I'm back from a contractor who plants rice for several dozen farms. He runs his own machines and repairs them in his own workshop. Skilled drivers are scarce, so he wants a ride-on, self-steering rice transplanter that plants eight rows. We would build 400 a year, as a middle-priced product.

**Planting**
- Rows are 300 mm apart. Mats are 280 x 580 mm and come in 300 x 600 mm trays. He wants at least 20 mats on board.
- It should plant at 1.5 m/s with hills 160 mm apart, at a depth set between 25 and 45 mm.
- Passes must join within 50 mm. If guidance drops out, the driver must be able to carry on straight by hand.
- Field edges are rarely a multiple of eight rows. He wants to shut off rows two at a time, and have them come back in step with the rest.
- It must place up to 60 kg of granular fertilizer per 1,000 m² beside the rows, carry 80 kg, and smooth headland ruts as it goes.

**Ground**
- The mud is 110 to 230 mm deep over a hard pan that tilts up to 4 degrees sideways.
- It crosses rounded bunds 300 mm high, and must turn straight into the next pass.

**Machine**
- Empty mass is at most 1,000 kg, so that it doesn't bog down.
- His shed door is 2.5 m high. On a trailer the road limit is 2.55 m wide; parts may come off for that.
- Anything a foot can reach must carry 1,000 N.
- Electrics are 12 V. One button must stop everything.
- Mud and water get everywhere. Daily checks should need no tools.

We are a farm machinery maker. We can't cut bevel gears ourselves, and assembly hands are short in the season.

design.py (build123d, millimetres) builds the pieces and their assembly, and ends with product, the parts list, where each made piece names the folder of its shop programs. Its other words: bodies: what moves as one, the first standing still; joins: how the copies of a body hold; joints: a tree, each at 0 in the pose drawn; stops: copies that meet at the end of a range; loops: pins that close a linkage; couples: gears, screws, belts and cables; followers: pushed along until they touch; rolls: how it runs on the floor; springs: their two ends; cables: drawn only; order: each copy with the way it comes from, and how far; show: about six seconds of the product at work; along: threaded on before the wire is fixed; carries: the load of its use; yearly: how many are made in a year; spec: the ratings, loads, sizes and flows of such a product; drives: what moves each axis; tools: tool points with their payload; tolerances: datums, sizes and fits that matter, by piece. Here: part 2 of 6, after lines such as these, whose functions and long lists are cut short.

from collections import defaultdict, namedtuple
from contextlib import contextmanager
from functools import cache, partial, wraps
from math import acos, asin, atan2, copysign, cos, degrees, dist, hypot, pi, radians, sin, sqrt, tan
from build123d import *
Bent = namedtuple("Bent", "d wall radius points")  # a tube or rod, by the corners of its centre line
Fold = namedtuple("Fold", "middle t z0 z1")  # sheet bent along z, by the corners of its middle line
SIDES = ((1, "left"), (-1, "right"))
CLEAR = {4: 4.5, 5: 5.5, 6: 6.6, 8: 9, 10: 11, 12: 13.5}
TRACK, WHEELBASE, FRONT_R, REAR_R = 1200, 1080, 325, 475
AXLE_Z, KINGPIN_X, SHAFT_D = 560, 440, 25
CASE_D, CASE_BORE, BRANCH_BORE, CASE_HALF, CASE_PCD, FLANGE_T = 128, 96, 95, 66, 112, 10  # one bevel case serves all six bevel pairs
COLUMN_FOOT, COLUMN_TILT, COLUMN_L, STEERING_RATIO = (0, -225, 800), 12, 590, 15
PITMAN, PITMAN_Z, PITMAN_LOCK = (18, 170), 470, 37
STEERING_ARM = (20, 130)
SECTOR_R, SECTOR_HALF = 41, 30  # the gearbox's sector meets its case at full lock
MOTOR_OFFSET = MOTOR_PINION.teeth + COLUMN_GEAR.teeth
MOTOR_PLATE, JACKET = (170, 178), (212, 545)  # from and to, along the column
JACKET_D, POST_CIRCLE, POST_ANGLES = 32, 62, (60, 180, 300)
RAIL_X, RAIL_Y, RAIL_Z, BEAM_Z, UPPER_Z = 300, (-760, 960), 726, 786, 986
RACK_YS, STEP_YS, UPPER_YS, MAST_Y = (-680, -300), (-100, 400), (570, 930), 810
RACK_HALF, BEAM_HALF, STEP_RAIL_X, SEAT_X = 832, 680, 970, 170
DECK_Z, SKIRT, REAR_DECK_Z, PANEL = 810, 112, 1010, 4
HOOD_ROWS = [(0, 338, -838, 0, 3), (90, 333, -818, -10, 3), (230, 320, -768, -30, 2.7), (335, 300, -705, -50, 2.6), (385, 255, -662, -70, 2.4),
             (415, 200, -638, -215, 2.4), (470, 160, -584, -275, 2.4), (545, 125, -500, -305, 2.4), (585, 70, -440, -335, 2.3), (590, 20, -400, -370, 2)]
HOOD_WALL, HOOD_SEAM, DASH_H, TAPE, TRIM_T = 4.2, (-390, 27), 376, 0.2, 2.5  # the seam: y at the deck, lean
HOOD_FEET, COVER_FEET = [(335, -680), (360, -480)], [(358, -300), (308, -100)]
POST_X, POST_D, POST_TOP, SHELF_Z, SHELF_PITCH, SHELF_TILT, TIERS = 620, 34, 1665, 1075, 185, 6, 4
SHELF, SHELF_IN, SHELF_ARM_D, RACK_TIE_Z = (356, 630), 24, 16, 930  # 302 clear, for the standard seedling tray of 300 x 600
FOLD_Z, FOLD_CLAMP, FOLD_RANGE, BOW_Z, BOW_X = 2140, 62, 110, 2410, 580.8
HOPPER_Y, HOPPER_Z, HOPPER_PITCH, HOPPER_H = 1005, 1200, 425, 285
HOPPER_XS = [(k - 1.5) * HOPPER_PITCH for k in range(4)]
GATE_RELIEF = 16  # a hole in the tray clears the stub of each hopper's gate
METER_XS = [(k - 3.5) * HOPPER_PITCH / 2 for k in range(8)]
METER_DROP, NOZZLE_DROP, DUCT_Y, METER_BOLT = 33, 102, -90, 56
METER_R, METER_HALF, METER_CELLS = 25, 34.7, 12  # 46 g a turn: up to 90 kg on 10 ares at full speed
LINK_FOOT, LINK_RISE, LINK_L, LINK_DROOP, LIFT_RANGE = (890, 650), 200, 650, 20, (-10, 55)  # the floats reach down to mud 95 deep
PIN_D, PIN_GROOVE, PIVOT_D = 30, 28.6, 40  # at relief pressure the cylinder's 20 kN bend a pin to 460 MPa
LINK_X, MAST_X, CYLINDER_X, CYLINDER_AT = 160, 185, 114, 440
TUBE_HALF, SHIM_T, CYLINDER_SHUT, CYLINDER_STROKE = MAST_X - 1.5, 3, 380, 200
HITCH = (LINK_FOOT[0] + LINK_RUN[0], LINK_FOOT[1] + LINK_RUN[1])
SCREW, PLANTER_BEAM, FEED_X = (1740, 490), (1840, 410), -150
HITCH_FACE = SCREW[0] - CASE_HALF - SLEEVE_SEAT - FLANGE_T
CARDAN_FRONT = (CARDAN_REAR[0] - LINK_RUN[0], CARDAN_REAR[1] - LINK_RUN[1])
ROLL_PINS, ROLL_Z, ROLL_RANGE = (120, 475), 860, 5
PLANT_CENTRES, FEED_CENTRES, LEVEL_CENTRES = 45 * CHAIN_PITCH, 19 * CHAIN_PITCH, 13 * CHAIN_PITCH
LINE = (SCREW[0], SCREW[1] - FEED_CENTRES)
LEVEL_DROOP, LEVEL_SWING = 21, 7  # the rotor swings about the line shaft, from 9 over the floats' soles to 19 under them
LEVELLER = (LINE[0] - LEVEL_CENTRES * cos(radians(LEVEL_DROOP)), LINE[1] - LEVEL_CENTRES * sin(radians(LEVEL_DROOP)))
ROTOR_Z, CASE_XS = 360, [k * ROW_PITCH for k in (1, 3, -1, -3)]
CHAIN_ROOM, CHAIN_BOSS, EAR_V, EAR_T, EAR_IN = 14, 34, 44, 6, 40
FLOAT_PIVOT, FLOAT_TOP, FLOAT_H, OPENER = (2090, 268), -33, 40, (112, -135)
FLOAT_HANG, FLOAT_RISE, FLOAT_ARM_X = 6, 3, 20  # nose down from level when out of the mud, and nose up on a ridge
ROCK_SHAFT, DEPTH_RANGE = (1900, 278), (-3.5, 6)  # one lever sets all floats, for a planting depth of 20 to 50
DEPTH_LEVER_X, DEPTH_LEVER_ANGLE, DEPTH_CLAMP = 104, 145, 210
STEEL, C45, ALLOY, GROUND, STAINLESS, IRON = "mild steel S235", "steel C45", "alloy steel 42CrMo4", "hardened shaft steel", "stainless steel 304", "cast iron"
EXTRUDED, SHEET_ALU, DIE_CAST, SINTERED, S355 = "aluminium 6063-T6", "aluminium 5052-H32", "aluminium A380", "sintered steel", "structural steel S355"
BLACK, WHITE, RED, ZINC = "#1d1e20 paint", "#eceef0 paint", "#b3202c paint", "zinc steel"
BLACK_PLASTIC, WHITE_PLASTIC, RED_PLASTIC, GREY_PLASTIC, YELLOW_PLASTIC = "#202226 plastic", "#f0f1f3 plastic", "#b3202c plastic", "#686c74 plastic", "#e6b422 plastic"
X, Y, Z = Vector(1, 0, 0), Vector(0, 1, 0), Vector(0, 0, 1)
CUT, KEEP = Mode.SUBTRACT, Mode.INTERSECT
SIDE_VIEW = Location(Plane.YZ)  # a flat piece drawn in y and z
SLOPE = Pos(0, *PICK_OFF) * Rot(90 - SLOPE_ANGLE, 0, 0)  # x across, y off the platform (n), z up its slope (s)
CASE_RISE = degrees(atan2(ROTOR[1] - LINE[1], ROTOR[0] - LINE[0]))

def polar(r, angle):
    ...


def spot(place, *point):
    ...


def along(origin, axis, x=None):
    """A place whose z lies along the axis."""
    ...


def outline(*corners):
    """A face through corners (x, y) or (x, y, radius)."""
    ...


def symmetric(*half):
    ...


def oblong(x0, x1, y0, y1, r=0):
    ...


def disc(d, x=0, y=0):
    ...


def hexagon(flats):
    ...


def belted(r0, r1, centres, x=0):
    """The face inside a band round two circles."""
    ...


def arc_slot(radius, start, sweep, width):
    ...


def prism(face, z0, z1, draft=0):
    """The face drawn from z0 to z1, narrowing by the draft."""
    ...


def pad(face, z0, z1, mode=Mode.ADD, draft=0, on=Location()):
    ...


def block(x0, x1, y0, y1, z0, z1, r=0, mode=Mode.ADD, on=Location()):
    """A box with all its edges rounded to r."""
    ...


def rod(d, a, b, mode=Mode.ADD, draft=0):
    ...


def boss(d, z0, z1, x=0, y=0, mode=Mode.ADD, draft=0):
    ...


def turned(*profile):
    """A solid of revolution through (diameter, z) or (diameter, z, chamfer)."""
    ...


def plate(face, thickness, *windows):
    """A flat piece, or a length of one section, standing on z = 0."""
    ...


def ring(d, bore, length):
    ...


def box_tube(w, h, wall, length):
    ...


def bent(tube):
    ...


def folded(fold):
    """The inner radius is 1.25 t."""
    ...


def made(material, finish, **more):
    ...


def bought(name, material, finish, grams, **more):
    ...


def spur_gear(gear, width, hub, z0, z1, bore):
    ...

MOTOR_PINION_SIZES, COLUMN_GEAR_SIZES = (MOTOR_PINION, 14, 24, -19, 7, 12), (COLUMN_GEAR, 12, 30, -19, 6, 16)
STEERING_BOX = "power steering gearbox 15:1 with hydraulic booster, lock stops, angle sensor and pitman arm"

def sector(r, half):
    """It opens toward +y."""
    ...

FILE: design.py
@bought(STEERING_BOX, "cast iron", BLACK, 9000)
def make_steering_gearbox():
    lean = Rot(-COLUMN_TILT, 0, 0)
    with BuildPart() as part:
        block(-50, 50, -55, 55, -230, 30, 12)
        block(-85, 85, -55, -43, -34, 4)
        boss(56, -300, -220)
        pad(disc(44), 20, 160, on=lean)
        pad(oblong(-24, 24, -46, 46, 10), 160, 170, on=lean)
        boss(25.1, -301, 0, mode=CUT)
        boss(41, -60.2, -39.8, mode=CUT)
        pad(sector(SECTOR_R + 0.5, SECTOR_HALF + PITMAN_LOCK), -60.2, -39.8, CUT)
        pad(disc(16.1), -3, 171, CUT, on=lean)
        pad(disc(27), 99.8, 110.2, CUT, on=lean)
    return part.part


@bought(STEERING_BOX, "steel", BLACK, 2000)
def make_pitman_arm():
    foot = PITMAN_Z - COLUMN_FOOT[2]
    with BuildPart() as part:
        boss(25, foot, -1)
        boss(40, -60, -40)
        pad(sector(SECTOR_R, SECTOR_HALF), -60, -40)
        pad(symmetric((26, -26, 24), (20, PITMAN[1] - 40), (31, PITMAN[1] - 15, 10), (31, PITMAN[1] + 15, 12)), foot, foot + 12)
    return part.part


@bought(STEERING_BOX, "steel", "steel", 420)
def make_steering_input():
    return turned((0, 1.5), (16, 1.5), (16, 100), (26, 100), (26, 110), (16, 110), (16, 240, 1), (0, 240))


JACKET_POSTS = [polar(POST_CIRCLE, a) for a in POST_ANGLES]


@made(STEEL, ZINC)
def make_motor_plate():
    half = [(-76, -16, 12), (-20, -52, 20), (36, -70, 14), (98, -32, 20)]
    return plate(outline(*half, *[(x, -y, r) for x, y, r in half[::-1]]), MOTOR_PLATE[1] - MOTOR_PLATE[0], disc(20), disc(25.2, MOTOR_OFFSET))


@bought("steel spacer for M8, 16 x 34", STEEL, ZINC, 37)
def make_jacket_post():
    return ring(16, CLEAR[8], JACKET[0] - MOTOR_PLATE[1])


@made(STEEL, BLACK)
def make_jacket_flange():
    return plate(outline(*[(*polar(POST_CIRCLE + 28, a), 14) for a in POST_ANGLES]), 6, disc(JACKET_D + 0.3))


@made(STEEL, BLACK)
def make_column_jacket():
    """Bears the column just under the wheel, so that a pull on the rim doesn't bend the gearbox's stub."""
    return ring(JACKET_D, JACKET_D - 6, JACKET[1] - JACKET[0])


@bought("flanged acetal bush 21.4 x 26 x 23", "acetal (POM)", BLACK_PLASTIC, 7)
def make_column_bush():
    return turned((21.4, -20), (JACKET_D - 6, -20, 0.8), (JACKET_D - 6, 0), (JACKET_D, 0), (JACKET_D, 3), (21.4, 3))


STEERING_MOTOR = "brushless planetary gear motor 12 V 120 W, 5 N m, 170 rpm, with encoder and CAN driver"


@bought(STEERING_MOTOR, "aluminium", BLACK, 1700)
def make_steering_motor():
    return turned((0, -135), (57, -135, 3), (57, -55), (60, -55), (60, 0), (25, 0), (25, 3), (12.1, 3), (12.1, -19.8), (21, -19.8), (21, -30.2), (0, -30.2))


@bought(STEERING_MOTOR, "steel", "steel", 80)
def make_steering_motor_shaft():
    return turned((0, -30), (20, -30), (20, -20), (12, -20), (12, 36, 0.5), (0, 36))


@made(C45, "steel")
def make_motor_pinion():
    return spur_gear(*MOTOR_PINION_SIZES)


@made(C45, "steel")
def make_column_gear():
    return spur_gear(*COLUMN_GEAR_SIZES)


@made(STEEL, BLACK)
def make_steering_column():
    return ring(21.3, 16.1, COLUMN_L - 210)


@bought("steering wheel 380, three spokes", "PP", BLACK_PLASTIC, 1400)
def make_steering_wheel():
    with BuildPart() as part:
        with BuildSketch(Plane.XZ):
            add(oblong(162, 190, 35, 65, 13))
        revolve(axis=Axis.Z)
        add(turned((21.4, -35), (40, -35), (40, -8), (90, -2), (90, 34, 6), (0, 34), (0, 0), (21.4, 0)))
        for angle in (90, 195, 345):
            rod(18, (*polar(28, angle), 11), (*polar(174, angle), 49))
    return part.part


ARM_RISE = PITMAN_Z - 20 - FRONT_R - CASE_HALF - FLANGE_T
KNUCKLE_ARM = Fold([(24, 4), (64, 4), (104, ARM_RISE), (STEERING_ARM[1] + 18, ARM_RISE)], 8, -54, 54)


@made(STEEL, BLACK)
def make_steering_arm():
    """x runs forward from the kingpin, y up from the collar's flange."""
    with BuildPart() as part:
        add(folded(KNUCKLE_ARM))
        rod(88, -Y, Y * 9, CUT)
    return part.part


TIE_ROD_L = dist((PITMAN[0], COLUMN_FOOT[1] + PITMAN[1]), (KINGPIN_X + STEERING_ARM[0], -STEERING_ARM[1]))


@bought("tie rod M12 with two rod ends", "steel", ZINC, 750)
def make_tie_rod():
    with BuildPart() as part:
        rod(14, (0, 0, 8), (TIE_ROD_L, 0, 8))
        for x in (0, TIE_ROD_L):
            boss(32, 0.1, 15.9, x)  # ISO 12240-4, series K
            boss(12.05, 0, 16, x, mode=CUT)
    return part.part


# ---------------------------------------------------------------- Lift

def lift_link(web, *eyes):
    with BuildPart() as part:
        with BuildSketch():
            add(web)
            with Locations(*[(x, 0) for x in eyes]):
                Circle(30)
                Circle(PIVOT_D / 2 + 0.15, mode=CUT)
        extrude(amount=12)
    return part.part


@made(S355, BLACK)
def make_lower_link():
    """Arched over the side clutch."""
    return lift_link(outline((0, -20), (100, 14, 120), (LINK_L, -20), (LINK_L, 20), (100, 56, 160), (0, 22)), 0, LINK_L)


@made(S355, BLACK)
def make_upper_link():
    return lift_link(outline((0, 20), (CYLINDER_AT, 42, 300), (LINK_L, 20), (LINK_L, -20), (CYLINDER_AT, -42, 300), (0, -20)), 0, CYLINDER_AT, LINK_L)


@made(STEEL, BLACK)
def make_pivot_tube():
    return ring(PIVOT_D, PIN_D + 0.4, 2 * TUBE_HALF)


@made(STEEL, BLACK)
def make_long_pivot_tube():
    return ring(PIVOT_D, PIN_D + 0.4, TUBE_HALF + CYLINDER_X - 15.5)


@made(STEEL, BLACK)
def make_short_pivot_tube():
    return ring(PIVOT_D, PIN_D + 0.4, TUBE_HALF - CYLINDER_X - 15.5)


@bought("grease nipple DIN 71412 A, M6", "steel", ZINC, 3, threads=[{"male": True, "d": 6, "pitch": 1, "from": [0, 0, 0], "to": [0, 0, -4.5]}])
def make_grease_nipple():
    with BuildPart() as part:
        add(turned((0, -4.5), (6, -4.5, 0.5), (6, 3), (4.6, 6), (6.5, 7.5), (4, 10), (0, 10)))
        pad(hexagon(7), 0, 3)
    return part.part


@bought("pack of shim washers DIN 988 30 x 42, chosen to suit the welded fork, 3 nominal", "steel", ZINC, 16)
def make_pin_shims():
    return ring(42, PIN_D + 0.2, SHIM_T)


PIN_HALF, ROD_PIN_HALF = MAST_X + 10 + SHIM_T, TUBE_HALF + SHIM_T


def clipped_pin(half):
    end = [(PIN_D, half), (PIN_GROOVE, half), (PIN_GROOVE, half + 1.6), (PIN_D, half + 1.6), (PIN_D, half + 6, 1), (0, half + 6)]  # grooves to DIN 471
    return turned(*[(d, -z, *more) for d, z, *more in end[::-1]], *end)


@made(ALLOY, ZINC)
def make_pivot_pin():
    return clipped_pin(PIN_HALF)


@made(ALLOY, ZINC)
def make_cylinder_pin():
    return clipped_pin(ROD_PIN_HALF)


CYLINDER = "single-acting hydraulic cylinder 40/25 x 200, eye ends for 30 mm pins, 160 bar, with lock valve and CAN stroke sensor"


def cylinder_eye(way):
    boss(50, -15, 15)
    block(0, way * 30, -20, 20, -15, 15)
    boss(PIN_D + 0.1, -15, 15, mode=CUT)


@bought(CYLINDER, "steel", BLACK, 2840)
def make_cylinder_barrel():
    with BuildPart() as part:
        cylinder_eye(1)
        rod(52, X * 29, X * 320)
        rod(24, (55, 0, 0), (55, 40, 0))  # oil port
        rod(16, (100, 0, 0), (100, 40, 0))  # the sensor's socket
        rod(40, X * 45, X * (75 + CYLINDER_STROKE), CUT)
        rod(25.1, X * 270, X * 321, CUT)
    return part.part


@bought(CYLINDER, "steel", "chrome", 1720)
def make_cylinder_rod():
    with BuildPart() as part:
        cylinder_eye(-1)
        rod(25, X * -28, X * (45 - CYLINDER_SHUT))
        rod(39.9, X * (75 - CYLINDER_SHUT), X * (45 - CYLINDER_SHUT))
    return part.part


@made(STEEL, BLACK)
def make_hitch_cheek():
    back = HITCH_FACE - 8 - HITCH[0]
    return plate(outline((-32, -30, 28), (back, -30), (back, LINK_RISE + 32), (-32, LINK_RISE + 32, 28)), 10, disc(PIN_D + 0.3), disc(PIN_D + 0.3, 0, LINK_RISE))


@made(S355, BLACK)
def make_hitch_plate():
    x, top = ROLL_PINS[0], ROLL_Z - SCREW[1] + 18
    return plate(outline((-205, -98, 8), (205, -98, 8), (205, 180, 20), (x + 22, 180, 15), (x + 16, top, 12), (x - 16, top, 12), (60, 180, 20), (-205, 180, 8)), 8, disc(CASE_BORE + 0.3))


CARDAN, CROSS_HALF = "cardan shaft 650 with two universal joints, 120 N m", 24


def fork(z, way, turn):
    """Two ears for a cross at z, on a bridge that lies that way along z."""
    on, inside = Pos(0, 0, z) * Rot(0, 0, turn), CROSS_HALF - 7
    block(-CROSS_HALF, CROSS_HALF, -8, 8, way * 32, way * 42, on=on)
    for s, _ in SIDES:
        block(s * inside, s * CROSS_HALF, -8, 8, 0, way * 33, on=on)
        rod(20, spot(on, s * inside, 0, 0), spot(on, s * CROSS_HALF, 0, 0))
    rod(12.1, spot(on, -CROSS_HALF, 0, 0), spot(on, CROSS_HALF, 0, 0), CUT)


@bought(CARDAN, "steel", BLACK, 600)
def make_front_yoke():
    with BuildPart() as part:
        fork(0, -1, 0)
        boss(SHAFT_D, -40, -140)
        boss(32, -40, MAST_Y + 17.2 - CARDAN_FRONT[0])
    return part.part


@bought(CARDAN, "steel", BLACK, 400)
def make_rear_yoke():
    with BuildPart() as part:
        fork(0, 1, 0)
        boss(40, 34, 70)
        boss(SHAFT_D, 30, 70, mode=CUT)
    return part.part


@bought(CARDAN, "steel", "steel", 130)
def make_cardan_cross():
    with BuildPart() as part:
        block(-9, 9, -9, 9, -9, 9)
        for way in (X, Y):
            rod(12, way * -CROSS_HALF, way * CROSS_HALF)
            rod(15, way * (7.1 - CROSS_HALF), way * (CROSS_HALF - 7.1))
    return part.part


@bought(CARDAN, "steel", BLACK, 2200)
def make_cardan_shaft():
    with BuildPart() as part:
        boss(28, 40, LINK_L - 40)
        fork(0, 1, 90)
        fork(LINK_L, -1, 90)
    return part.part


@bought("hanger bearing unit, bore 25", "cast iron", BLACK, 900)
def make_hanger_bearing():
    top = BEAM_Z - 20 - CARDAN_FRONT[1]
    return plate(symmetric((30, -30, 28), (30, top - 12), (68, top - 12), (68, top)), 34, disc(SHAFT_D + 0.06))


ACTUATOR = "electric linear actuator 12 V, 1500 N, 25 mm/s, stroke 100, self-locking, with CAN driver and tilt sensor"


@bought(ACTUATOR, "aluminium", "aluminium", 1200)
def make_roll_actuator():
    with BuildPart() as part:
        pad(belted(13, 13, 45), 0.1, 15.9)
        rod(38, (45, 0, 8), (255, 0, 8))
        block(45, 85, -20, 62, -12, 28, 5)
        rod(38, (80, 42, 8), (170, 42, 8))
        boss(12.05, 0, 16, mode=CUT)
        rod(20.1, (100, 0, 8), (256, 0, 8), CUT)
    return part.part


@bought(ACTUATOR, "steel", "chrome", 300)
def make_roll_actuator_rod():
    with BuildPart() as part:
        pad(belted(9, 13, 40, -40), 0.1, 15.9)
        rod(20, (-40, 0, 8), (-205, 0, 8))
        boss(12.05, 0, 16, mode=CUT)
    return part.part


# ---------------------------------------------------------------- Hood

@cache
def hood_body(grow=0.0):
    """The hood and its rear cover as one solid, grown or shrunk square to its surface."""
    rows, count = HOOD_ROWS, 32
    rows = [rows[0], *[[u + (v - u) * f for u, v in zip(a, b)] for a, b in zip(rows, rows[1:]) for f in (0.25, 0.75)], rows[-1]]

    def point(row, k):
        h, half, front, rear, full = row
        across, ahead = (copysign(abs(v) ** (2 / full), v) for v in polar(1, 360 * (k + 0.5) / count + 90))
        return Vector(half * across, (front + rear) / 2 + (rear - front) / 2 * ahead, h)

    sections = []
    for i, row in enumerate(rows):
        points = []
        for k in range(count):
            normal = (point(row, k + 1) - point(row, k - 1)).cross(point(rows[min(i + 1, len(rows) - 1)], k) - point(rows[max(i - 1, 0)], k)).normalized()
            p = point(row, k) + normal * grow
            points.append(Vector(p.X, p.Y, row[0] + grow if i in (0, len(rows) - 1) else p.Z))
        sections.append(Wire([Edge.make_spline(points, periodic=True, parameters=HOOD_KNOTS)]))
    return Solid.make_loft(sections)


HOOD_STEPS = [1, 0.85, 0.75, 0.7, 0.75, 0.85, 1, 1.8] * 4  # spacing of the points round a section
HOOD_KNOTS = [sum(HOOD_STEPS[:k]) for k in range(len(HOOD_STEPS) + 1)]


def hood_zone(front, top=700):
    """All that lies ahead of the leaning seam, or behind it."""
    y, far = HOOD_SEAM[0] + (-1 if front else 1), -1000 if front else 200
    lean = tan(radians(HOOD_SEAM[1]))
    return SIDE_VIEW * prism(outline((y - 20 * lean, -20), (y + top * lean, top), (far, top), (far, -20)), -500, 500)


def hood_feet(feet):
    return [prism(oblong(s * (x - 60), s * (x + 14), y - 20, y + 20, 8), 0, 3) for x, y in feet for s, _ in SIDES]


# Outlines on the hood's left side: x, y, height, corner radius
CHEEK = [(87, -813, 88, 4), (128, -756, 225, 20), (160, -697, 310, 20), (228, -596, 356, 60), (261, -383, 376, 200), (254, -290, 372, 3), (281, -295, 346, 3),
         (286, -435, 347, 200), (254, -605, 318, 60), (232, -721, 186, 200), (224, -765, 99, 6), (293, -709, 14, 3), (204, -801, 12, 4)]
HEADLAMP = [(136, -749, 234, 3), (166, -695, 305, 20), (228, -604, 348, 4), (245, -619, 319, 10), (217, -696, 254, 20)]
VENT_FRAME = [(288, -668, 165, 60), (292, -600, 262, 90), (308, -450, 298, 200), (296, -275, 306, 10), (316, -320, 225, 50), (334, -490, 28, 12), (309, -682, 28, 15)]
GRILLE = [(280, -665, 165, 30), (285, -600, 262, 60), (290, -300, 290, 10), (334, -500, 45, 12), (300, -675, 45, 15)]
VENTS = [[(-636, 178, 6), (-575, 243, 40), (-325, 270, 6), (-385, 200, 8)], [(-652, 128, 8), (-420, 164, 6), (-515, 62, 8), (-658, 58, 8)]]  # y, height
VISOR = [(s * x, y, h, r) for s in (1, -1) for x, y, h, r in [(97, -695, 336, 15), (141, -533, 455, 150), (112, -393, 548, 50), (55, -365, 578, 40)][::s]]
CHEEK_PULL, VENT_PULL, VISOR_PULL = (0.72, -0.52, 0.46), (1, 0, 0), (0, -0.55, 0.83)
DASH_WINDOW, AIR_SLIT = (-150, 150, -180, -108, 15), [(112, -700), (153, -570), (170, -590)]


def trim_place(pull, s=1):
    """A trim piece is drawn with z along its mould's pull."""
    way = Vector(s * pull[0], *pull[1:]).normalized()
    return Location(Plane((0, 0, 0), Z.cross(way), way))


def trim_bounds(corners, pull, s=1, below=12):
    local = [(spot(trim_place(pull, s).inverse(), s * x, y, h), r) for x, y, h, r in corners]
    heights = [p.Z for p, _ in local]
    return prism(outline(*[(p.X, p.Y, r) for p, r in local]), min(heights) - below, max(heights) + 80)


def trim(corners, pull, s=1, lift=TAPE, t=TRIM_T):
    """A skin that lies on the hood, taped to it."""
    into = trim_place(pull, s).inverse()
    with BuildPart() as part:
        add(trim_bounds(corners, pull, s))
        add(into * hood_body(lift + t), mode=KEEP)
        add(into * hood_body(lift), mode=CUT)
    return part.part


def vent_windows(s):
    return [SIDE_VIEW * prism(outline(*vent), s * 230, s * 450) for vent in VENTS]


def air_slits():
    """One on each side of the visor."""
    return [prism(outline(*[(s * x, y, 2.5) for x, y in AIR_SLIT]), 325, 435, 0.6) for s, _ in SIDES]


@made("ASA", WHITE_PLASTIC)
def make_hood():
    with BuildPart() as part:
        add(hood_body())
        add(hood_zone(True), mode=KEEP)
        add(hood_feet(HOOD_FEET))
        add(hood_body(-HOOD_WALL), mode=CUT)
        add(vent_windows(1) + vent_windows(-1) + air_slits(), mode=CUT)
    return part.part


@made("ASA", RED_PLASTIC)
def make_rear_cover():
    with BuildPart() as part:
        add(hood_body())
        add(hood_zone(False, DASH_H), mode=KEEP)
        add(hood_feet(COVER_FEET))
        add(hood_body(-HOOD_WALL) & prism(disc(2000), -20, DASH_H - 3), mode=CUT)
        pad(oblong(*DASH_WINDOW), DASH_H - 4, DASH_H, CUT)
    return part.part


HOOD_GATE = Vector(0, (HOOD_ROWS[-1][2] + HOOD_ROWS[-1][3]) / 2, HOOD_ROWS[-1][0])
DIMPLE_R, DIMPLE_H = 25, 0.9  # a dimple in the visor's back clears the stub of the hood's gate


def visor_dimple():
    centre = spot(trim_place(VISOR_PULL).inverse(), *(HOOD_GATE + Z * (DIMPLE_H - DIMPLE_R)))
    return Pos(centre) * Solid.make_sphere(DIMPLE_R)


@made("PC", "#23252b plastic")
def make_visor():
    with BuildPart() as part:
        add(trim(VISOR, VISOR_PULL))
        add(visor_dimple(), mode=CUT)
    return part.part


@made("ASA", RED_PLASTIC)
def make_left_cheek():
    return trim(CHEEK, CHEEK_PULL)


@made("ASA", RED_PLASTIC)
def make_right_cheek():
    return trim(CHEEK, CHEEK_PULL, -1)


@bought("LED headlamp 12 V 10 W, left", "PC", "chrome", 90)
def make_left_headlamp():
    return trim(HEADLAMP, CHEEK_PULL, 1, 2 * TAPE + TRIM_T, 4)


@bought("LED headlamp 12 V 10 W, right", "PC", "chrome", 90)
def make_right_headlamp():
    return trim(HEADLAMP, CHEEK_PULL, -1, 2 * TAPE + TRIM_T, 4)


def vent_frame(s):
    with BuildPart() as part:
        add(trim(VENT_FRAME, VENT_PULL, s))
        add([trim_place(VENT_PULL, s).inverse() * window for window in vent_windows(s)], mode=CUT)
    return part.part


@made("ASA", WHITE_PLASTIC)
def make_left_vent_frame():
    return vent_frame(1)


@made("ASA", WHITE_PLASTIC)
def make_right_vent_frame():
    return vent_frame(-1)


@bought("plastic grille mesh, 60 % open, cut to shape, left", "ABS", BLACK_PLASTIC, 50)
def make_left_grille():
    return trim(GRILLE, VENT_PULL, 1, -HOOD_WALL - TAPE - 1, 1)


@bought("plastic grille mesh, 60 % open, cut to shape, right", "ABS", BLACK_PLASTIC, 50)
def make_right_grille():
    return trim(GRILLE, VENT_PULL, -1, -HOOD_WALL - TAPE - 1, 1)


DASH_FRONT, STOP_AT, LEVER_AT, LEVER_LEAN = -190, (-120, -145), (130, -145), 32
KEY_AT, PLANTER_LEVER_AT = (-58, -132), (60, -132)

@made("ASA", WHITE_PLASTIC)
def make_dash_panel():
    column_y = COLUMN_FOOT[1] + (DECK_Z + DASH_H - COLUMN_FOOT[2]) * tan(radians(COLUMN_TILT))
    return plate(symmetric((222, DASH_FRONT, 8), (175, -112, 60), (70, -82, 150)), 3, disc(JACKET_D + 3, 0, column_y),
                 *[disc(22.3, *at) for at in (STOP_AT, KEY_AT, PLANTER_LEVER_AT, LEVER_AT)])


PANEL_THREAD = {"male": True, "d": 22, "pitch": 1, "from": [0, 0, 0], "to": [0, 0, -40]}


@bought("panel nut M22 x 1", "PA6", BLACK_PLASTIC, 3, threads=[{**PANEL_THREAD, "male": False, "to": [0, 0, 7]}])
def make_panel_nut():
    return plate(hexagon(27), 7, disc(22))


@bought("sealed vehicle kill switch, red mushroom head 40, twist release, 2 NC", "PA6", "#d01818 plastic", 60, threads=[PANEL_THREAD])
def make_stop_button():
    return turned((0, -40), (22, -40), (22, 0), (30, 0), (30, 12), (22, 12), (22, 20), (40, 20), (40, 32, 5), (0, 32))


def panel_mount(d, height):
    return turned((0, -40), (22, -40), (22, 0), (d, 0), (d - 6, height), (0, height))


@bought("shift lever with Hall sensor, 22 mm panel mount", "PA6", "#b9aca6 plastic", 260, threads=[PANEL_THREAD])
def make_shift_lever():
    """It leans out to the left, so that a hand on its knob stays over 50 clear of the steering wheel."""
    with BuildPart() as part:
        add(panel_mount(50, 28))
        add(Pos(0, 0, 15) * Rot(0, LEVER_LEAN, 0) * turned((0, 0), (14, 0), (14, 125), (26, 135), (50, 185, 5), (40, 200, 5), (0, 200)))
    return part.part


@bought("sealed key switch 12 V 10 A, off - run - lamps - start, 22 mm panel mount", "PA6", BLACK_PLASTIC, 70, threads=[PANEL_THREAD])
def make_key_switch():
    with BuildPart() as part:
        add(panel_mount(32, 8))
        block(-3, 3, -12, 12, 6, 36, 2)
    return part.part


@bought("fingertip lever with Hall sensor, up - hold - down - plant, 22 mm panel mount", "PA6", BLACK_PLASTIC, 60, threads=[PANEL_THREAD])
def make_planter_lever():
    with BuildPart() as part:
        add(panel_mount(36, 14))
        add(turned((0, 10), (10, 10), (10, 35), (20, 58, 4), (0, 58)))
    return part.part


# ---------------------------------------------------------------- Deck, steps and seat

DECK_PLAN = [(230, -852, 400), (610, -735, 40), (610, -260, 40), (690, -190, 40), (690, 560, 30)]
DECK_TRIM = [(700, -900), (700, -706), (585, -706, 11), (585, -245, 30), (665, -175, 30), (665, 505), (193, 505), (193, 286, 10), (147, 286, 10), (147, 505)]
BODY_PLAN = [(270, 240, 60), (300, 480, 40), (720, 480, 80), (720, 1060, 40)]
COVER_Y, COVER_FOOT = 440, (345, 335)  # the seam of the battery cover, and its wing screws
BODY_TRIM = [(205, 275, 20), (205, COVER_Y, 12), (700, COVER_Y), (700, 1030)]
OPEN_SIDE_X, OPEN_SIDE_LEAN = 689, 3  # the foot of the body's open sides passes between the step risers
COVER_TRIM = [(400, 200), (400, COVER_Y - 0.5), (202, COVER_Y - 0.5, 16), (202, 278, 16)]
ENGINE_WINDOW = (-270, 270, -720, -140, 15)  # its front edge keeps away from the tail pipe
DECK_WINDOWS = [ENGINE_WINDOW] + [(s * 345, s * 375, -860, -785, 11) for s, _ in SIDES] + [
    (s * x, s * (x + 32), y, y + 72, 7) for s, _ in SIDES for x in (470, 515, 560, 605) for y in range(-62, 300, 88)] + [(-30, 30, -870, -830, 9, 32)]  # the last is a notch for the centre pole, with its height
BODY_WINDOWS = [(175, 255, 690, 770, 40)] + [(s * x, s * (x + 16), y, y + 60, 8) for s, _ in SIDES for x in range(420, 630, 36) for y in (610, 700)]


def panel_body(plan, height, inset=0):
    """The outside of a skirted panel, or with an inset its inside. The top lies on z = 0."""
    face = symmetric(*plan)
    with BuildPart() as part:
        pad(Face(face.outer_wire().offset_2d(-inset)) if inset else face, -height, -inset, draft=4)
        fillet(part.edges().group_by(Axis.Z)[-1], 12 - inset)
    return part.part


def panel_bounds(edge, height):
    with BuildPart() as part:
        pad(symmetric(*edge), -height - 1, 1, draft=0.7)
        pad(oblong(-OPEN_SIDE_X, OPEN_SIDE_X, -1000, 1200), -height - 1, 1, KEEP, OPEN_SIDE_LEAN)
    return part.part


def panel_windows(windows, height):
    return [prism(oblong(*w[:5]), -height - 1, w[5] - height, 10) if w[5:] else prism(oblong(*w), 1, -height - 1, -0.7) for w in windows]


def skirted_panel(plan, height, edge, windows):
    with BuildPart() as part:
        add(panel_body(plan, height))
        add(panel_body(plan, height, PANEL), mode=CUT)
        add(panel_bounds(edge, height), mode=KEEP)
        add(panel_windows(windows, height), mode=CUT)
    return part.part


DECK_SIZES, BODY_SIZES = (DECK_PLAN, SKIRT, DECK_TRIM, DECK_WINDOWS), (BODY_PLAN, REAR_DECK_Z - DECK_Z, BODY_TRIM, BODY_WINDOWS)


@made("PP", WHITE_PLASTIC)
def make_deck():
    return skirted_panel(*DECK_SIZES)


@made("PP", WHITE_PLASTIC)
def make_rear_body():
    return skirted_panel(*BODY_SIZES)


MAT_T = 3
COVER_H = REAR_DECK_Z - DECK_Z - MAT_T


def battery_cover_body(inset=0):
    """The nose of the seat's pedestal, down to the floor mat."""
    x, y = COVER_FOOT
    with BuildPart() as part:
        add(panel_body(*BODY_SIZES[:2], inset))
        if not inset:
            pad(oblong(-x - 18, x + 18, y - 22, y + 22, 10), -COVER_H, PANEL - COVER_H, draft=4)
        pad(symmetric(*COVER_TRIM), -COVER_H, 1, KEEP, 0.7)
    return part.part


@made("PP", WHITE_PLASTIC)
def make_battery_cover():
    """It draws off forward, and lays the battery and the fuses open."""
    with BuildPart() as part:
        add(battery_cover_body())
        add(battery_cover_body(PANEL), mode=CUT)
    return part.part


@made("rubber EPDM", "#9c3a42 rubber")
def make_floor_mat():
    return plate(symmetric((450, 15, 30), (450, 370, 30), (315, 370, 15), (290, 225, 50)), MAT_T)


STEP_T, STEP_RIB, RIB_ROOT_R = 3, (3, 40), 1


def side_step(length, span, rib_ys, rib_depth, slot_ys):
    """Four ribs run from stub to stub between the rows of slots: 1,000 N midway bend them to 22 MPa."""
    width, half = STEP_RAIL_X - 17 - BEAM_HALF - 6, STEP_RIB[0] / 2
    slot_xs, rib_xs = (50, 133, 216), (10, 91.5, 174.5, 255)
    with BuildPart() as part:
        with BuildSketch():
            add(outline((0, 0, 6), (width, 0, 30), (width, length, 30), (0, length, 6)))
            with Locations(*[(x, y) for x in slot_xs for y in slot_ys]):
                SlotOverall(56, 18, mode=CUT)
        extrude(amount=STEP_T)
        for x in rib_xs:
            pad(oblong(x - half, x + half, *span), 0, -STEP_RIB[1], draft=0.6)
        for y in rib_ys:
            blade = prism(oblong(rib_xs[0] - 4, rib_xs[-1] + 4 if span[0] <= y <= span[1] else width - 25, y - 1.8, y + 1.8), 0, -rib_depth, 0.6)
            add(blade & Plane.XZ * prism(outline((0, 0), (width, 0), (width, -12), (0, -rib_depth)), -length, 0))
        roots = part.faces().filter_by_position(Axis.Z, -rib_depth, -1).edges().filter_by_position(Axis.Z, -0.1, 0.1)
        crossings = part.edges().filter_by(lambda edge: (edge % 0.5).cross(Z).length < 0.1 and any(hypot((edge @ 0.5).X - x, (edge @ 0.5).Y - y) < STEP_RIB[0] for x in rib_xs for y in rib_ys))
        fillet(roots + crossings, RIB_ROOT_R)
    return part.part


LOWER_STEP, UPPER_STEP = (-160, 620), (540, 420)  # front edge, length


def between_stubs(ys, tread):
    return ys[0] + 18.5 - tread[0], ys[1] - 18.5 - tread[0]


@made("PP-GF30", WHITE_PLASTIC)
def make_lower_step():
    return side_step(LOWER_STEP[1], between_stubs(STEP_YS, LOWER_STEP), (8, 160, 310, 460, 612), 100, [y + k for y in (85, 235, 385, 535) for k in (-48, -16, 16, 48)])


@made("PP-GF30", WHITE_PLASTIC)
def make_upper_step():
    return side_step(UPPER_STEP[1], between_stubs(UPPER_YS, UPPER_STEP), (52, 157, 263, 368), 38, [y + k for y in (105, 210, 315) for k in (-32, 0, 32)])


STUB_L = STEP_RAIL_X - BEAM_HALF + 120  # to the rail's axis


@made(STEEL, WHITE)
def make_step_stub():
    with BuildPart() as part:
        add(box_tube(35, 35, 2, STUB_L - 10))
        rod(STEP_RAIL.d + 0.1, (-18, 0, STUB_L), (18, 0, STUB_L), CUT)
    return part.part


STEP_RAIL = Bent(32, 2, 65, [(0, -170, 0), (0, 485, 0), (0, 485, UPPER_Z - BEAM_Z), (0, 955, UPPER_Z - BEAM_Z)])
HANDRAIL = Bent(25, 2, 65, [(0, 456.5, 90), (0, 456.5, 565), (0, 790, 565), (0, 790, UPPER_Z - BEAM_Z + 7)])
BOARDING_STEP = Bent(22, 2, 45, [(0, -90, -8), (0, -90, -80), (100, -90, -266), (100, 90, -266), (0, 90, -80), (0, 90, -8)])


@made(STEEL, WHITE)
def make_step_rail():
    return bent(STEP_RAIL)


@made(STEEL, WHITE)
def make_handrail():
    return bent(HANDRAIL)


RISER_HALF, RISER_BAR = 132, (66, 98)
STEP_RISER = Fold([(STEP_RAIL.points[1][1], 14), (STEP_RAIL.points[1][1], UPPER_Z - BEAM_Z + 12), (UPPER_YS[0] - 17.5, UPPER_Z - BEAM_Z + 12)], 4, -RISER_HALF, RISER_HALF)


@made(STEEL, WHITE)
def make_step_riser():
    """A Y with a crossbar shuts the gap between the two steps. x rearward, y up, z across."""
    low, high = RISER_BAR
    with BuildPart() as part:
        add(folded(STEP_RISER))
        for s, _ in SIDES:
            for window in ([(0, 14, 0), (low, 14, 5), (low, 140, 0), (0, 140, 0)], [(high, 14, 5), (145, 14, 20), (196, 72, 5), (196, 140, 0), (high, 140, 0)]):
                pad(outline(*[(y, s * z, r) for y, z, r in window]), STEP_RISER.middle[0][0] - 3, STEP_RISER.middle[0][0] + 3, CUT, on=SIDE_VIEW)
    return part.part


@made(STEEL, WHITE)
def make_boarding_step():
    return bent(BOARDING_STEP)


@made(STEEL, WHITE)
def make_tread():
    return plate(oblong(-60, 14, -45, 45, 8), 3, *[disc(14, -35, y) for y in (-25, 0, 25)])


@bought("operator's seat with armrest and presence switch", "PVC", "#24262b plastic", 9000)
def make_seat():
    lean = Pos(0, 150, 40) * Rot(-12, 0, 0)
    with BuildPart() as part:
        block(-200, 200, -150, 150, 0, 30)
        block(-235, 235, -215, 190, 22, 125, 45)
        block(-215, 215, -25, 70, 20, 440, 44, on=lean)
        for s, _ in SIDES:
            block(s * 165, s * 240, -65, 40, 90, 360, 34, on=lean)
        block(-282, -232, -70, -10, 240, 550, 16, on=lean)
    return part.part


@bought("electronic floor pedal with Hall sensor", "PA6-GF30", BLACK_PLASTIC, 600)
def make_pedal():
    with BuildPart() as part:
        block(-35, 35, -70, 90, 0, 5)
        block(-22, 22, -40, 30, 4, 45, 6)
        block(-35, 35, -130, 0, 0, 14, 5, on=Pos(0, 60, 4) * Rot(-35, 0, 0))
    return part.part


# ---------------------------------------------------------------- Electrics

@bought("starter battery 12 V 45 Ah with 60 A terminal fuse", "PP", BLACK_PLASTIC, 12000)
def make_battery():
    with BuildPart() as part:
        block(-105, 105, -85, 85, 0, 164, 4)
        block(-106, 106, 9.8, 40.2, 160, 165, mode=CUT)  # for the strap
        for s, _ in SIDES:
            block(s * 102, s * 106, 9.8, 40.2, 157, 165, mode=CUT)
        for s, _ in SIDES:
            boss(17, 158, 178, s * 75, -55)
    return part.part


@bought("sealed fuse and relay box 12 V, 20 ways, with 70 A main and drive relays, 30 A starter, fuel, lamp and blower relays and CAN junction", "PA6", BLACK_PLASTIC, 650)
def make_fuse_box():
    with BuildPart() as part:
        block(-26, 26, -92, 92, 0, 70, 3)
        pad(oblong(-12, 12, -108, 108, 6), 0, 3)
    return part.part


BATTERY_STRAP = Fold([(-140, 1), (-106.2, 1), (-106.2, 161), (106.2, 161), (106.2, 1), (140, 1)], 2, -15, 15)


@made(STEEL, ZINC)
def make_battery_strap():
    return folded(BATTERY_STRAP)


BOARD, BOARD_HOLES, BOARD_Z = (130, 66, 1.6), [(x, y) for x in (-60, 60) for y in (-28, 28)], 12
LID_SCREWS, GLAND_XS = [(x, y) for x in (-74, 74) for y in (-39, 39)], (-50, -30, -10, 10, 30, 50, -63, 63)
ENCLOSURE = "sealed enclosure 160 x 90 x 45 with flanges and eight membrane glands"


@bought(ENCLOSURE, "PC", GREY_PLASTIC, 150)
def make_controller_case():
    with BuildPart() as part:
        pad(oblong(-80, 80, -45, 45, 6), 0, 42)
        pad(oblong(-100, 100, -30, 30, 6), 0, 3)
        pad(oblong(-77, 77, -42, 42, 3), 3, 42, CUT)
        for x, y in BOARD_HOLES:
            boss(7, 2, BOARD_Z, x, y)
        for x, y in LID_SCREWS:
            boss(9, 2, 42, x, y)
        for x in GLAND_XS:
            rod(9, (x, -46, 30), (x, -41, 30), CUT)
    return part.part


@bought("lid with gasket for the sealed enclosure 160 x 90", "PC", GREY_PLASTIC, 50)
def make_controller_lid():
    return plate(oblong(-80, 80, -45, 45, 6), 3)


@made("FR4", "green")
def make_controller_board():
    return plate(oblong(-BOARD[0] / 2, BOARD[0] / 2, -BOARD[1] / 2, BOARD[1] / 2), BOARD[2])


@bought("RTK satellite antenna unit with inertial sensor, 12 V 6 W, CAN", "ASA", "#2b2e36 plastic", 2200)
def make_antenna():
    with BuildPart() as part:
        pad(oblong(-112, 112, -135, 135, 75), 22, 82, draft=6)
        fillet(part.edges().group_by(Axis.Z)[-1], 26)
        pad(oblong(-104, 104, -127, 127, 68), 22, 0, draft=20)
    return part.part


@bought("sealed tablet 10.1 inch in a clamp cradle, 12 V 15 W", "PC", BLACK_PLASTIC, 1300)
def make_tablet():
    with BuildPart() as part:
        block(-145, 125, -95, 95, 17, 39, 8)
        rod(38, -X * 30, X * 10)
        rod(22, -X * 31, X * 0, CUT)
    return part.part


@bought("radio modem 12 V 3 W on a tube clamp", "PC", BLACK_PLASTIC, 700)
def make_radio():
    with BuildPart() as part:
        rod(32, -Y * 15, Y * 15)
        block(-4, 4, -12, 12, -140, -12)
        block(-30, 40, -65, 65, -290, -130, 14)
        rod(22, -Y * 15, Y * 15, CUT)
    return part.part


@bought("rear-view mirror 235 x 120 with stalk clamp", "PP", BLACK_PLASTIC, 450)
def make_mirror():
    with BuildPart() as part:
        block(-58, 58, -18, 18, 0, 235, 16)
        rod(52, (0, -10, 105), (0, -30, 105), draft=20)  # ball joint
        boss(10, 0, 50, mode=CUT)
    return part.part


@bought("LED work lamp 12 V 18 W", "aluminium", "#8e9298 paint", 400)
def make_work_lamp():
    with BuildPart() as part:
        block(-62, 62, -15, 15, -3, 0)
        block(-12, 12, -8, 8, -85, -2)
        block(-42, 42, -40, 25, -150, -80, 8)
    return part.part


@bought("amber side reflector", "PC", "#f08a18 plastic", 90)
def make_reflector():
    with BuildPart() as part:
        block(-20, 20, -75, 75, 0, 3)
        pad(oblong(-20, 20, -55, 55, 14), 2, 42, draft=8)
    return part.part


# ---------------------------------------------------------------- Racks, arch and sighting rods

RACK_POST = Bent(POST_D, 2.5, 85, [(-215, 0, POST_D / 2), (0, 0, POST_D / 2), (0, 0, POST_TOP - DECK_Z)])
ARCH_POST = Bent(POST_D, 2.5, 85, [(0, 290, POST_D / 2), (0, 0, POST_D / 2), (0, 0, FOLD_Z + 10 - POST_TOP)])
BOW = Bent(32, 2, 100, [(s * x, 0, z) for s in (1, -1) for x, z in [(BOW_X, -25), (BOW_X, 165), (370, BOW_Z - FOLD_Z)][::s]])
TABLET_ARM = Bent(22, 2, 45, [(0, -25, 0), (0, 470, 0), (110, 490, 195), (222, 490, 195)])
MIRROR_STALK = Bent(10, 0, 15, [(-14, 0, 5), (40, 0, 5), (40, 0, 186)])
CENTRE_POLE = Bent(10, 0, 60, [(0, 14, -5), (0, -100, -5), (0, -185, 140), (0, -230, 450), (0, -360, 890)])
SIGHTING_ROD = Bent(10, 0, 20, [(5, 0, -14), (5, 0, 50), (460, 0, 50)])


@made(STEEL, WHITE)
def make_rack_post():
    return bent(RACK_POST)


@made(STEEL, WHITE)
def make_rack_bar():
    return box_tube(40, 20, 2, RACK_YS[1] - RACK_YS[0] + 90)


@made(STEEL, WHITE)
def make_rack_tie():
    half = (RACK_YS[1] - RACK_YS[0]) / 2 + 22
    return plate(oblong(-half, half, -28, 14, 6), 3)


@made(STEEL, WHITE)
def make_shelf_arm():
    return ring(SHELF_ARM_D, SHELF_ARM_D - 4, 345)


@made(STEEL, WHITE)
def make_arch_post():
    return bent(ARCH_POST)


@made(STEEL, WHITE)
def make_fold_plate():
    return plate(outline((20, -60, 8), (20, 80, 12), (-80, 80, 70), (-80, -40, 15), (-20, -60, 8)), 6, arc_slot(FOLD_CLAMP, 90, FOLD_RANGE, 8.3))


@made(STEEL, WHITE)
def make_bow():
    return bent(BOW)


@bought("star knob 40, M8 x 50", "PA6", WHITE_PLASTIC, 45, threads=[{"male": True, "d": 8, "pitch": 1.25, "from": [0, 0, -20], "to": [0, 0, -50]}])
def make_fold_knob():
    with BuildPart() as part:
        add(turned((0, -50), (8, -50), (8, 0), (18, 0), (18, 12), (40, 12), (40, 25, 3), (0, 25)))
        with PolarLocations(23, 6):
            Cylinder(6, 60, mode=CUT)
    return part.part


@made(STEEL, WHITE)
def make_antenna_plate():
    return plate(oblong(-90, 90, -80, 80, 20), 4)


SHELF_WINDOWS = [(x, x + 85, y, y + 130, 15) for x in (91, 201) for y in (-145, 15)]


def shelf_shell():
    """A tray with a skirt, a hollow rail on its outer edge and hollow stops on the inner one. Its floor lies on z = 0."""
    w, half = SHELF[0], SHELF[1] / 2
    with BuildPart() as part:
        for inset, mode in ((0, Mode.ADD), (3, CUT)):
            pad(oblong(inset, w - inset, inset - half, half - inset, 16 - inset), -24, 3 - inset, mode, 3)
            pad(oblong(w - 36 + inset, w - 6 - inset, 10 + inset - half, half - 10 - inset, 9 - inset), -1, 28 - inset, mode, 5)
            for y in (10 - half, half - 90):
                pad(oblong(4 + inset, 18 - inset, y + inset, y + 80 - inset, 6 - inset), -1, 22 - inset, mode, 5)
    return part.part


@made("PP", RED_PLASTIC)
def make_shelf():
    with BuildPart() as part:
        add(shelf_shell())
        for window in SHELF_WINDOWS:
            pad(oblong(*window), 0, 3, CUT)
        for s, _ in SIDES:
            y = s * (RACK_YS[1] - RACK_YS[0]) / 2
            pad(outline((y - 13, -25), (y + 13, -25), (y + 9, 0), (y - 9, 0)), -1, 6, CUT, on=SIDE_VIEW)
    return part.part


SCOOP, SCOOP_GRIP = (20, 304, -300, 345, 20), (115, 210, 305, 330, 12)


@made("PP", "#ece4b4 plastic")
def make_seedling_scoop():
    return plate(oblong(*SCOOP), 2, oblong(*SCOOP_GRIP))


@made(STEEL, BLACK)
def make_tablet_arm():
    return bent(TABLET_ARM)


@made(STEEL, BLACK)
def make_rod_foot():
    return plate(oblong(-45, 45, -15, 15, 5), 4)


@made(STEEL, BLACK)
def make_mirror_stalk():
    return bent(MIRROR_STALK)


@made(STEEL, BLACK)
def make_centre_pole():
    return bent(CENTRE_POLE)


@made(STEEL, BLACK)
def make_sighting_rod():
    return bent(SIGHTING_ROD)


@bought("plumb pointer 335 with ball and clip", "PP", YELLOW_PLASTIC, 40)
def make_plumb_pointer():
    with BuildPart() as part:
        rod(20, -X * 6, X * 6)
        boss(7, -8, -325)
        with Locations((0, 0, -335)):
            Sphere(19)
        rod(10, -X * 6, X * 6, CUT)
    return part.part


# ---------------------------------------------------------------- Fertilizer unit

HOPPER_LEG = Fold([(-70, REAR_DECK_Z - HOPPER_Z + 2), (0, REAR_DECK_Z - HOPPER_Z + 2), (0, -5), (-30, -5)], 4, -55, 135)
HOPPER_TRAY = Fold([(-145, -32), (-145, -1.5), (85, -1.5), (85, -32)], 3, -900, 900)


@made(STEEL, WHITE)
def make_hopper_leg():
    """x across, y up from the hopper floor, z forward."""
    with BuildPart() as part:
        add(folded(HOPPER_LEG))
        rod(60.4, (-5, -NOZZLE_DROP, -DUCT_Y), (5, -NOZZLE_DROP, -DUCT_Y), CUT)
        rod(16, (-5, -METER_DROP, 0), (5, -METER_DROP, 0), CUT)
    return part.part


@made(STEEL, WHITE)
def make_hopper_tray():
    with BuildPart() as part:
        add(folded(HOPPER_TRAY))
        for x in METER_XS:
            block(-28, 28, -4, 1, x - 33, x + 33, mode=CUT)
        for x in HOPPER_XS:
            rod(GATE_RELIEF, (0, -4, x), (0, 1, x), CUT)
    return part.part


def hopper_shell():
    with BuildPart() as part:
        for inset, mode in ((0, Mode.ADD), (3, CUT)):
            levels = ((inset, 186, 55), (70 + inset / 2, 200, 136), (HOPPER_H, 207, 143))
            loft([Pos(0, 0, z) * oblong(inset - x, x - inset, inset - y, y - inset, 22 - inset) for z, x, y in levels], ruled=True, mode=mode)
            if not inset:  # a rib down the middle of each long wall
                loft([Pos(0, 0, z) * oblong(-x, x, -y, y) for z, x, y in ((72, 1.5, 140), (HOPPER_H, 3.6, 143.9))], ruled=True)
    return part.part


@made("PP", GREY_PLASTIC)
def make_hopper():
    with BuildPart() as part:
        add(hopper_shell())
        for s, _ in SIDES:
            pad(oblong(s * HOPPER_PITCH / 4 - 33, s * HOPPER_PITCH / 4 + 33, -28, 28, 5), 0, 3, CUT)
    return part.part


HOPPER_LEAN = 7 / (HOPPER_H - 70)  # of its long walls
LID_CLIP = Fold([(143.4 + z * HOPPER_LEAN, z) for z in (-58, -38)] + [(149.2, -30), (149.2, 3.4), (139, 3.4), (135, 6)], 0.8, -12, 12)


@bought("spring catch for a lid, 24 wide", "stainless spring steel 301", "stainless steel", 12, flexible=True)
def make_lid_clip():
    return folded(LID_CLIP)


@made("PP", "#8d9199 plastic")
def make_hopper_lid():
    with BuildPart() as part:
        for inset, mode in ((0, Mode.ADD), (3, CUT)):
            pad(oblong(inset - HOPPER_PITCH + 0.5, HOPPER_PITCH - 0.5 - inset, inset - 148, 148 - inset, 25 - inset), -26, 3 - inset, mode, 2)
            pad(oblong(inset - 380, 380 - inset, inset - 105, 105 - inset, 30 - inset), -1, 12 - inset, mode, 20)
    return part.part


METER_AXIS, TROUGH_R, METER_LEAN, THROAT = 3 - METER_DROP, METER_R + 0.5, 0.02, 9.5
METER_FILLET, BRUSH_L = 1.5, 68  # half the wall; the brush lies between the trough's round corners


def meter_chute(wall):
    """A half-round trough close about the roller, and under it a funnel to the air nozzle: the room, or with a wall the outside."""
    r, throat, floor = TROUGH_R + wall, THROAT + wall, -NOZZLE_DROP - 10 - wall
    lip = METER_AXIS - sqrt(r * r - throat * throat)
    with BuildPart() as part:
        with BuildSketch(Plane.YZ):
            with BuildLine():
                Polyline((0, 0), (r - METER_AXIS * METER_LEAN, 0), (r, METER_AXIS))
                RadiusArc((r, METER_AXIS), (throat, lip), r)
                Polyline((throat, lip), (throat - 0.7, floor), (0, floor))
                mirror(about=Plane.YZ)
            make_face()
            fillet(vertices().filter_by_position(Axis.Y, lip - 0.1, lip + 0.1), METER_FILLET)
        extrude(amount=45, both=True)
        pad(symmetric((36 + wall, 0), (35 + wall, -58 - wall / 2), (13.2 + wall, -84 - wall / 2), (12.8 + wall, floor)), -40, 40, KEEP, on=Location(Plane.XZ))
        fillet(part.edges().filter_by(Plane.XY, reverse=True) + part.edges().group_by(Axis.Z)[0], METER_FILLET + wall)
    return part.part


@made("PA6-GF30", "#c4c7cc plastic")
def make_meter_housing():  # two vanes or more shut each side of the trough, so a stopped roller serves as the shutter
    with BuildPart() as part:
        pad(oblong(-68, 68, -45, 45, 10), 0, -3)
        add(meter_chute(3))
        fillet(part.faces().filter_by_position(Axis.Z, -3.1, -2.9)[0].inner_wires()[0].edges(), METER_FILLET)
        add(meter_chute(0), mode=CUT)
    return part.part


@bought(f"nylon strip brush {BRUSH_L} x 18 x 9", "PA6", BLACK_PLASTIC, 9)
def make_meter_brush():
    """Strikes the cells off before they enter the trough. x points away from the wall, y up."""
    return plate(outline((0, 5), (18, 5), (18, 0.5), (11, -3.8), (0, -3.8)), BRUSH_L)


@bought("PVC reducing bush 21 x 12", "PVC", GREY_PLASTIC, 6)
def make_air_jet():
    """Its jet ends at the drop hole, and draws the granules in."""
    return turned((12, 0), (20.9, 0), (20.9, -25), (19, -25), (12, -8))


@made("acetal (POM)", WHITE_PLASTIC)
def make_meter_roller():
    with BuildPart() as part:
        vane = prism(oblong(16, METER_R, -1.5, 1.5), 0, METER_HALF, 0.6)
        vane = vane.fillet(METER_FILLET, vane.edges().group_by(Axis.Z)[-1].sort_by(Axis.X)[-1:])  # its tip follows the trough's corner
        boss(36, 0, METER_HALF, draft=0.6)
        add([Rot(0, 0, 360 * k / METER_CELLS) * vane for k in range(METER_CELLS)])
        fillet(part.edges(Select.NEW).filter_by(lambda edge: edge.length > METER_HALF / 2), METER_FILLET)
        boss(31, METER_HALF, 1.5, mode=CUT, draft=0.6)
        boss(17.5, 0, METER_HALF, draft=0.6)
        fillet(part.edges().filter_by_position(Axis.Z, 1, 2), METER_FILLET)
        pad(hexagon(10.8), METER_HALF, 0, CUT, draft=0.6)
        mirror(about=Plane.XY)
    return part.part


@made(STAINLESS, "stainless steel")
def make_meter_shaft():
    return plate(hexagon(10), 1660)


@made("PVC", WHITE_PLASTIC)
def make_air_duct():
    return ring(60, 54, 1720)


def tube_plug(d, wall):  # its ribs, 1 over the bore, are drawn as they lie pressed
    return turned((0, -4), (d, -4, 2), (d, 0), (d - 2 * wall, 0), (d - 2 * wall, 10, 0.5), (0, 10))


@bought("ribbed tube plug 60", "HDPE", WHITE_PLASTIC, 20)
def make_duct_plug():
    return tube_plug(60, 3)


@bought("ribbed tube plug 34", "HDPE", BLACK_PLASTIC, 6)
def make_post_plug():
    return tube_plug(ARCH_POST.d, ARCH_POST.wall)


@bought("ribbed tube plug 32", "HDPE", WHITE_PLASTIC, 5)
def make_rail_plug():
    return tube_plug(STEP_RAIL.d, STEP_RAIL.wall)


@bought("ribbed tube plug 22", "HDPE", BLACK_PLASTIC, 3)
def make_arm_plug():
    return tube_plug(TABLET_ARM.d, TABLET_ARM.wall)


@made("PVC", GREY_PLASTIC)
def make_air_nozzle():
    return ring(25, 21, 140)


@bought("radial blower 12 V 150 W with bracket, outlet elbow and hose clip", "PP", WHITE_PLASTIC, 3200)
def make_blower():
    """From the end of the air duct."""
    scroll, tray = along((140, 200, 45), X), NOZZLE_DROP - 3
    with BuildPart() as part:
        add(scroll * turned((0, -45), (236, -45, 16), (236, -8), (244, -8), (244, -2), (236, -2), (236, 35, 16), (190, 35), (180, 48), (0, 48)))
        for k in range(10):  # the screw lugs of its two shells
            pad(disc(16, *polar(121, 36 * k + 18)), -15, 5, on=scroll)
        add(along((140, 190, 50), -Y) * turned((0, 0), (112, 0), (112, 190, 14), (0, 190)))
        rod(68, -X * 25, X * 45)
        rod(62, (20, 0, 0), (20, 30, 45))
        rod(60, (25, 10, 10), (130, 170, 80))
        block(-20, 110, 110, 160, tray - 8, tray)
        rod(60, -X * 26, X * 0, CUT)
    return part.part


METER_MOTOR = "worm gear motor 12 V 40 W, 6 N m, 60 rpm, hollow hexagon output, with encoder and CAN driver"


@bought(METER_MOTOR, "aluminium", BLACK, 1100)
def make_meter_motor():
    with BuildPart() as part:
        block(-50, 0, -45, 45, -40, METER_DROP - 3, 5)
        boss(48, -135, -35, -25, 20)
        rod(20.1, X, -X * 40, CUT)
        rod(31, -X * 29.8, -X * 40.2, CUT)
    return part.part


@bought(METER_MOTOR, "steel", "steel", 90)
def make_meter_motor_output():
    with BuildPart() as part:
        add(turned((0, -40), (30, -40), (30, -30), (20, -30), (20, 2), (0, 2)))
        pad(hexagon(9.96), -25, 2, CUT)
    return part.part


# ---------------------------------------------------------------- Planter frame

def from_beam(y, z, *radius):
    return (y - PLANTER_BEAM[0], z - PLANTER_BEAM[1], *radius)


def on_slope(n, s):
    return tuple(spot(SLOPE, 0, n, s))[1:]


def on_case(u, v):
    return tuple(spot(Pos(*LINE) * Rot(0, 0, CASE_RISE), u, v, 0))[:2]


def beam_lug(t, corners, *windows):
    """A plate that is threaded on the planter beam."""
    return plate(outline(*[from_beam(*c) for c in corners]), t, oblong(-25.12, 25.12, -25.12, 25.12, 3), *windows)


@made(STEEL, BLACK)
def make_planter_beam():
    return box_tube(50, 50, 3, 2200)


@made(STEEL, BLACK)
def make_chain_case_lug():
    end = PLANT_CENTRES / 2 + 13
    return beam_lug(6, [(*on_case(27, 35.5), 3), (*on_case(end, 35.5), 3), (*on_case(end, 53), 4), (1877, 447, 8), (1803, 447, 8), (*on_case(27, 56), 6)])


@made(STEEL, BLACK)
def make_feed_case_lug():
    return beam_lug(6, [(1775.5, 335, 3), (1800, 335, 6), (1877, 373, 8), (1877, 447, 8), (1800, 465, 8), (1775.5, 465, 3)])


@made(STEEL, BLACK)
def make_bevel_case_lug():
    return beam_lug(8, [(1765, 436, 5), (1803, 373, 8), (1877, 373, 8), (1877, 447, 8), (1795, 545, 8), (1765, 545, 5), (1765, 520), (1778, 500, 10), (1778, 480, 10), (1765, 460)])


@made(STEEL, BLACK)
def make_upright_gusset():
    return beam_lug(6, [(1803, 373, 8), (1877, 373, 8), (*on_slope(-52, 45), 5), (*on_slope(-52, 185), 5), (1803, 460, 8)])


def round_about(centre, r, angle):
    return tuple(c + v for c, v in zip(centre, polar(r, angle)))


def swing_slot(centre, r, angle, swing, width):
    """An arc slot in a plate on the beam, for a bolt that swings about the centre."""
    return Pos(*from_beam(*centre)) * arc_slot(r, angle + swing[0], swing[1] - swing[0], width)


LEVEL_BOLTS, LEVEL_RANGE = [(55, 75), (95, 130)], (-LEVEL_SWING, LEVEL_SWING)  # radius and angle from the line shaft
HANGER_HOLES = [from_beam(*round_about(LINE, *bolt)) for bolt in LEVEL_BOLTS]
ROCK_BOLTS, ROCK_TAB = [(1850, 355), (1887, 352)], [(1827, 334, 10), (1903, 334, 12), (1903, 375, 20), (1879, 449, 8)]  # the tab takes a bearing of the rock shaft


@made(STEEL, BLACK)
def make_leveller_lug():
    return beam_lug(8, [*ROCK_TAB, (1800, 449, 20), (1672, 408, 20), (1648, 366, 15), (1770, 340, 20)], *[swing_slot(LINE, *bolt, LEVEL_RANGE, CLEAR[8]) for bolt in LEVEL_BOLTS])


@made(STEEL, BLACK)
def make_leveller_case_lug():
    return beam_lug(6, [(1877, 373, 8), (1877, 447, 8), (1800, 447, 20), (1700, 358, 8), (1709, 336, 3), (1745, 350, 3)], swing_slot(LINE, EAR_V, 90 + LEVEL_DROOP, LEVEL_RANGE, CLEAR[6]))


@made(STEEL, BLACK)
def make_depth_quadrant():
    return beam_lug(8, [*ROCK_TAB, (1802, 449, 8), (1795, 432, 8), (1722, 432, 15), (1690, 378, 15), (1725, 355, 15)], swing_slot(ROCK_SHAFT, DEPTH_CLAMP, DEPTH_LEVER_ANGLE, DEPTH_RANGE, 10.3))


@made(STEEL, BLACK)
def make_leveller_hanger():
    y, z = LEVELLER
    corners = [(1776, 342, 15), (1776, 380, 15), (1664, 406, 18), (y - 46, z - 20, 30), (y + 20, z - 46, 30), (1700, 335, 30)]
    return plate(outline(*[from_beam(*c) for c in corners]), 12, disc(47, *from_beam(y, z)), *[disc(CLEAR[8], *at) for at in HANGER_HOLES])


FLOAT_HEEL = [tuple(spot(Pos(*FLOAT_PIVOT) * Rot(0, 0, turn), y, z, 0))[:2]  # a lifted float hangs against it
              for turn, y, z in ((0, -18, -15), (0, 100, -12), (FLOAT_HANG, 125, FLOAT_TOP), (FLOAT_HANG, 140, FLOAT_TOP), (FLOAT_HANG, 140, FLOAT_TOP + 14))]


@made(S355, BLACK)
def make_rock_shaft():
    return plate(disc(SHAFT_D), 2 * max(CASE_XS) + 28)


@made(STEEL, BLACK)
def make_float_arm():
    (u, v), (y, z) = ROCK_SHAFT, FLOAT_PIVOT
    corners = [(u - 20, v + 22, 18), (u - 20, v - 19, 18), *FLOAT_HEEL, (y + 30, z + 20, 30)]
    return plate(outline(*[from_beam(*c) for c in corners]), 8, disc(SHAFT_D + 0.3, *from_beam(u, v)))


@made(STEEL, BLACK)
def make_depth_lever():
    return plate(belted(21, 11, 330), 12, disc(SHAFT_D + 0.3))


@bought("adjustable clamping lever 80, M10 x 20", "steel", RED, 130, threads=[{"male": True, "d": 10, "pitch": 1.5, "from": [0, 0, 0], "to": [0, 0, -20]}])
def make_depth_clamp():
    with BuildPart() as part:
        add(turned((0, -20), (10, -20, 0.8), (10, 0), (20, 0), (20, 32, 2), (0, 32)))
        pad(belted(8, 6, 80), 20, 28)
    return part.part
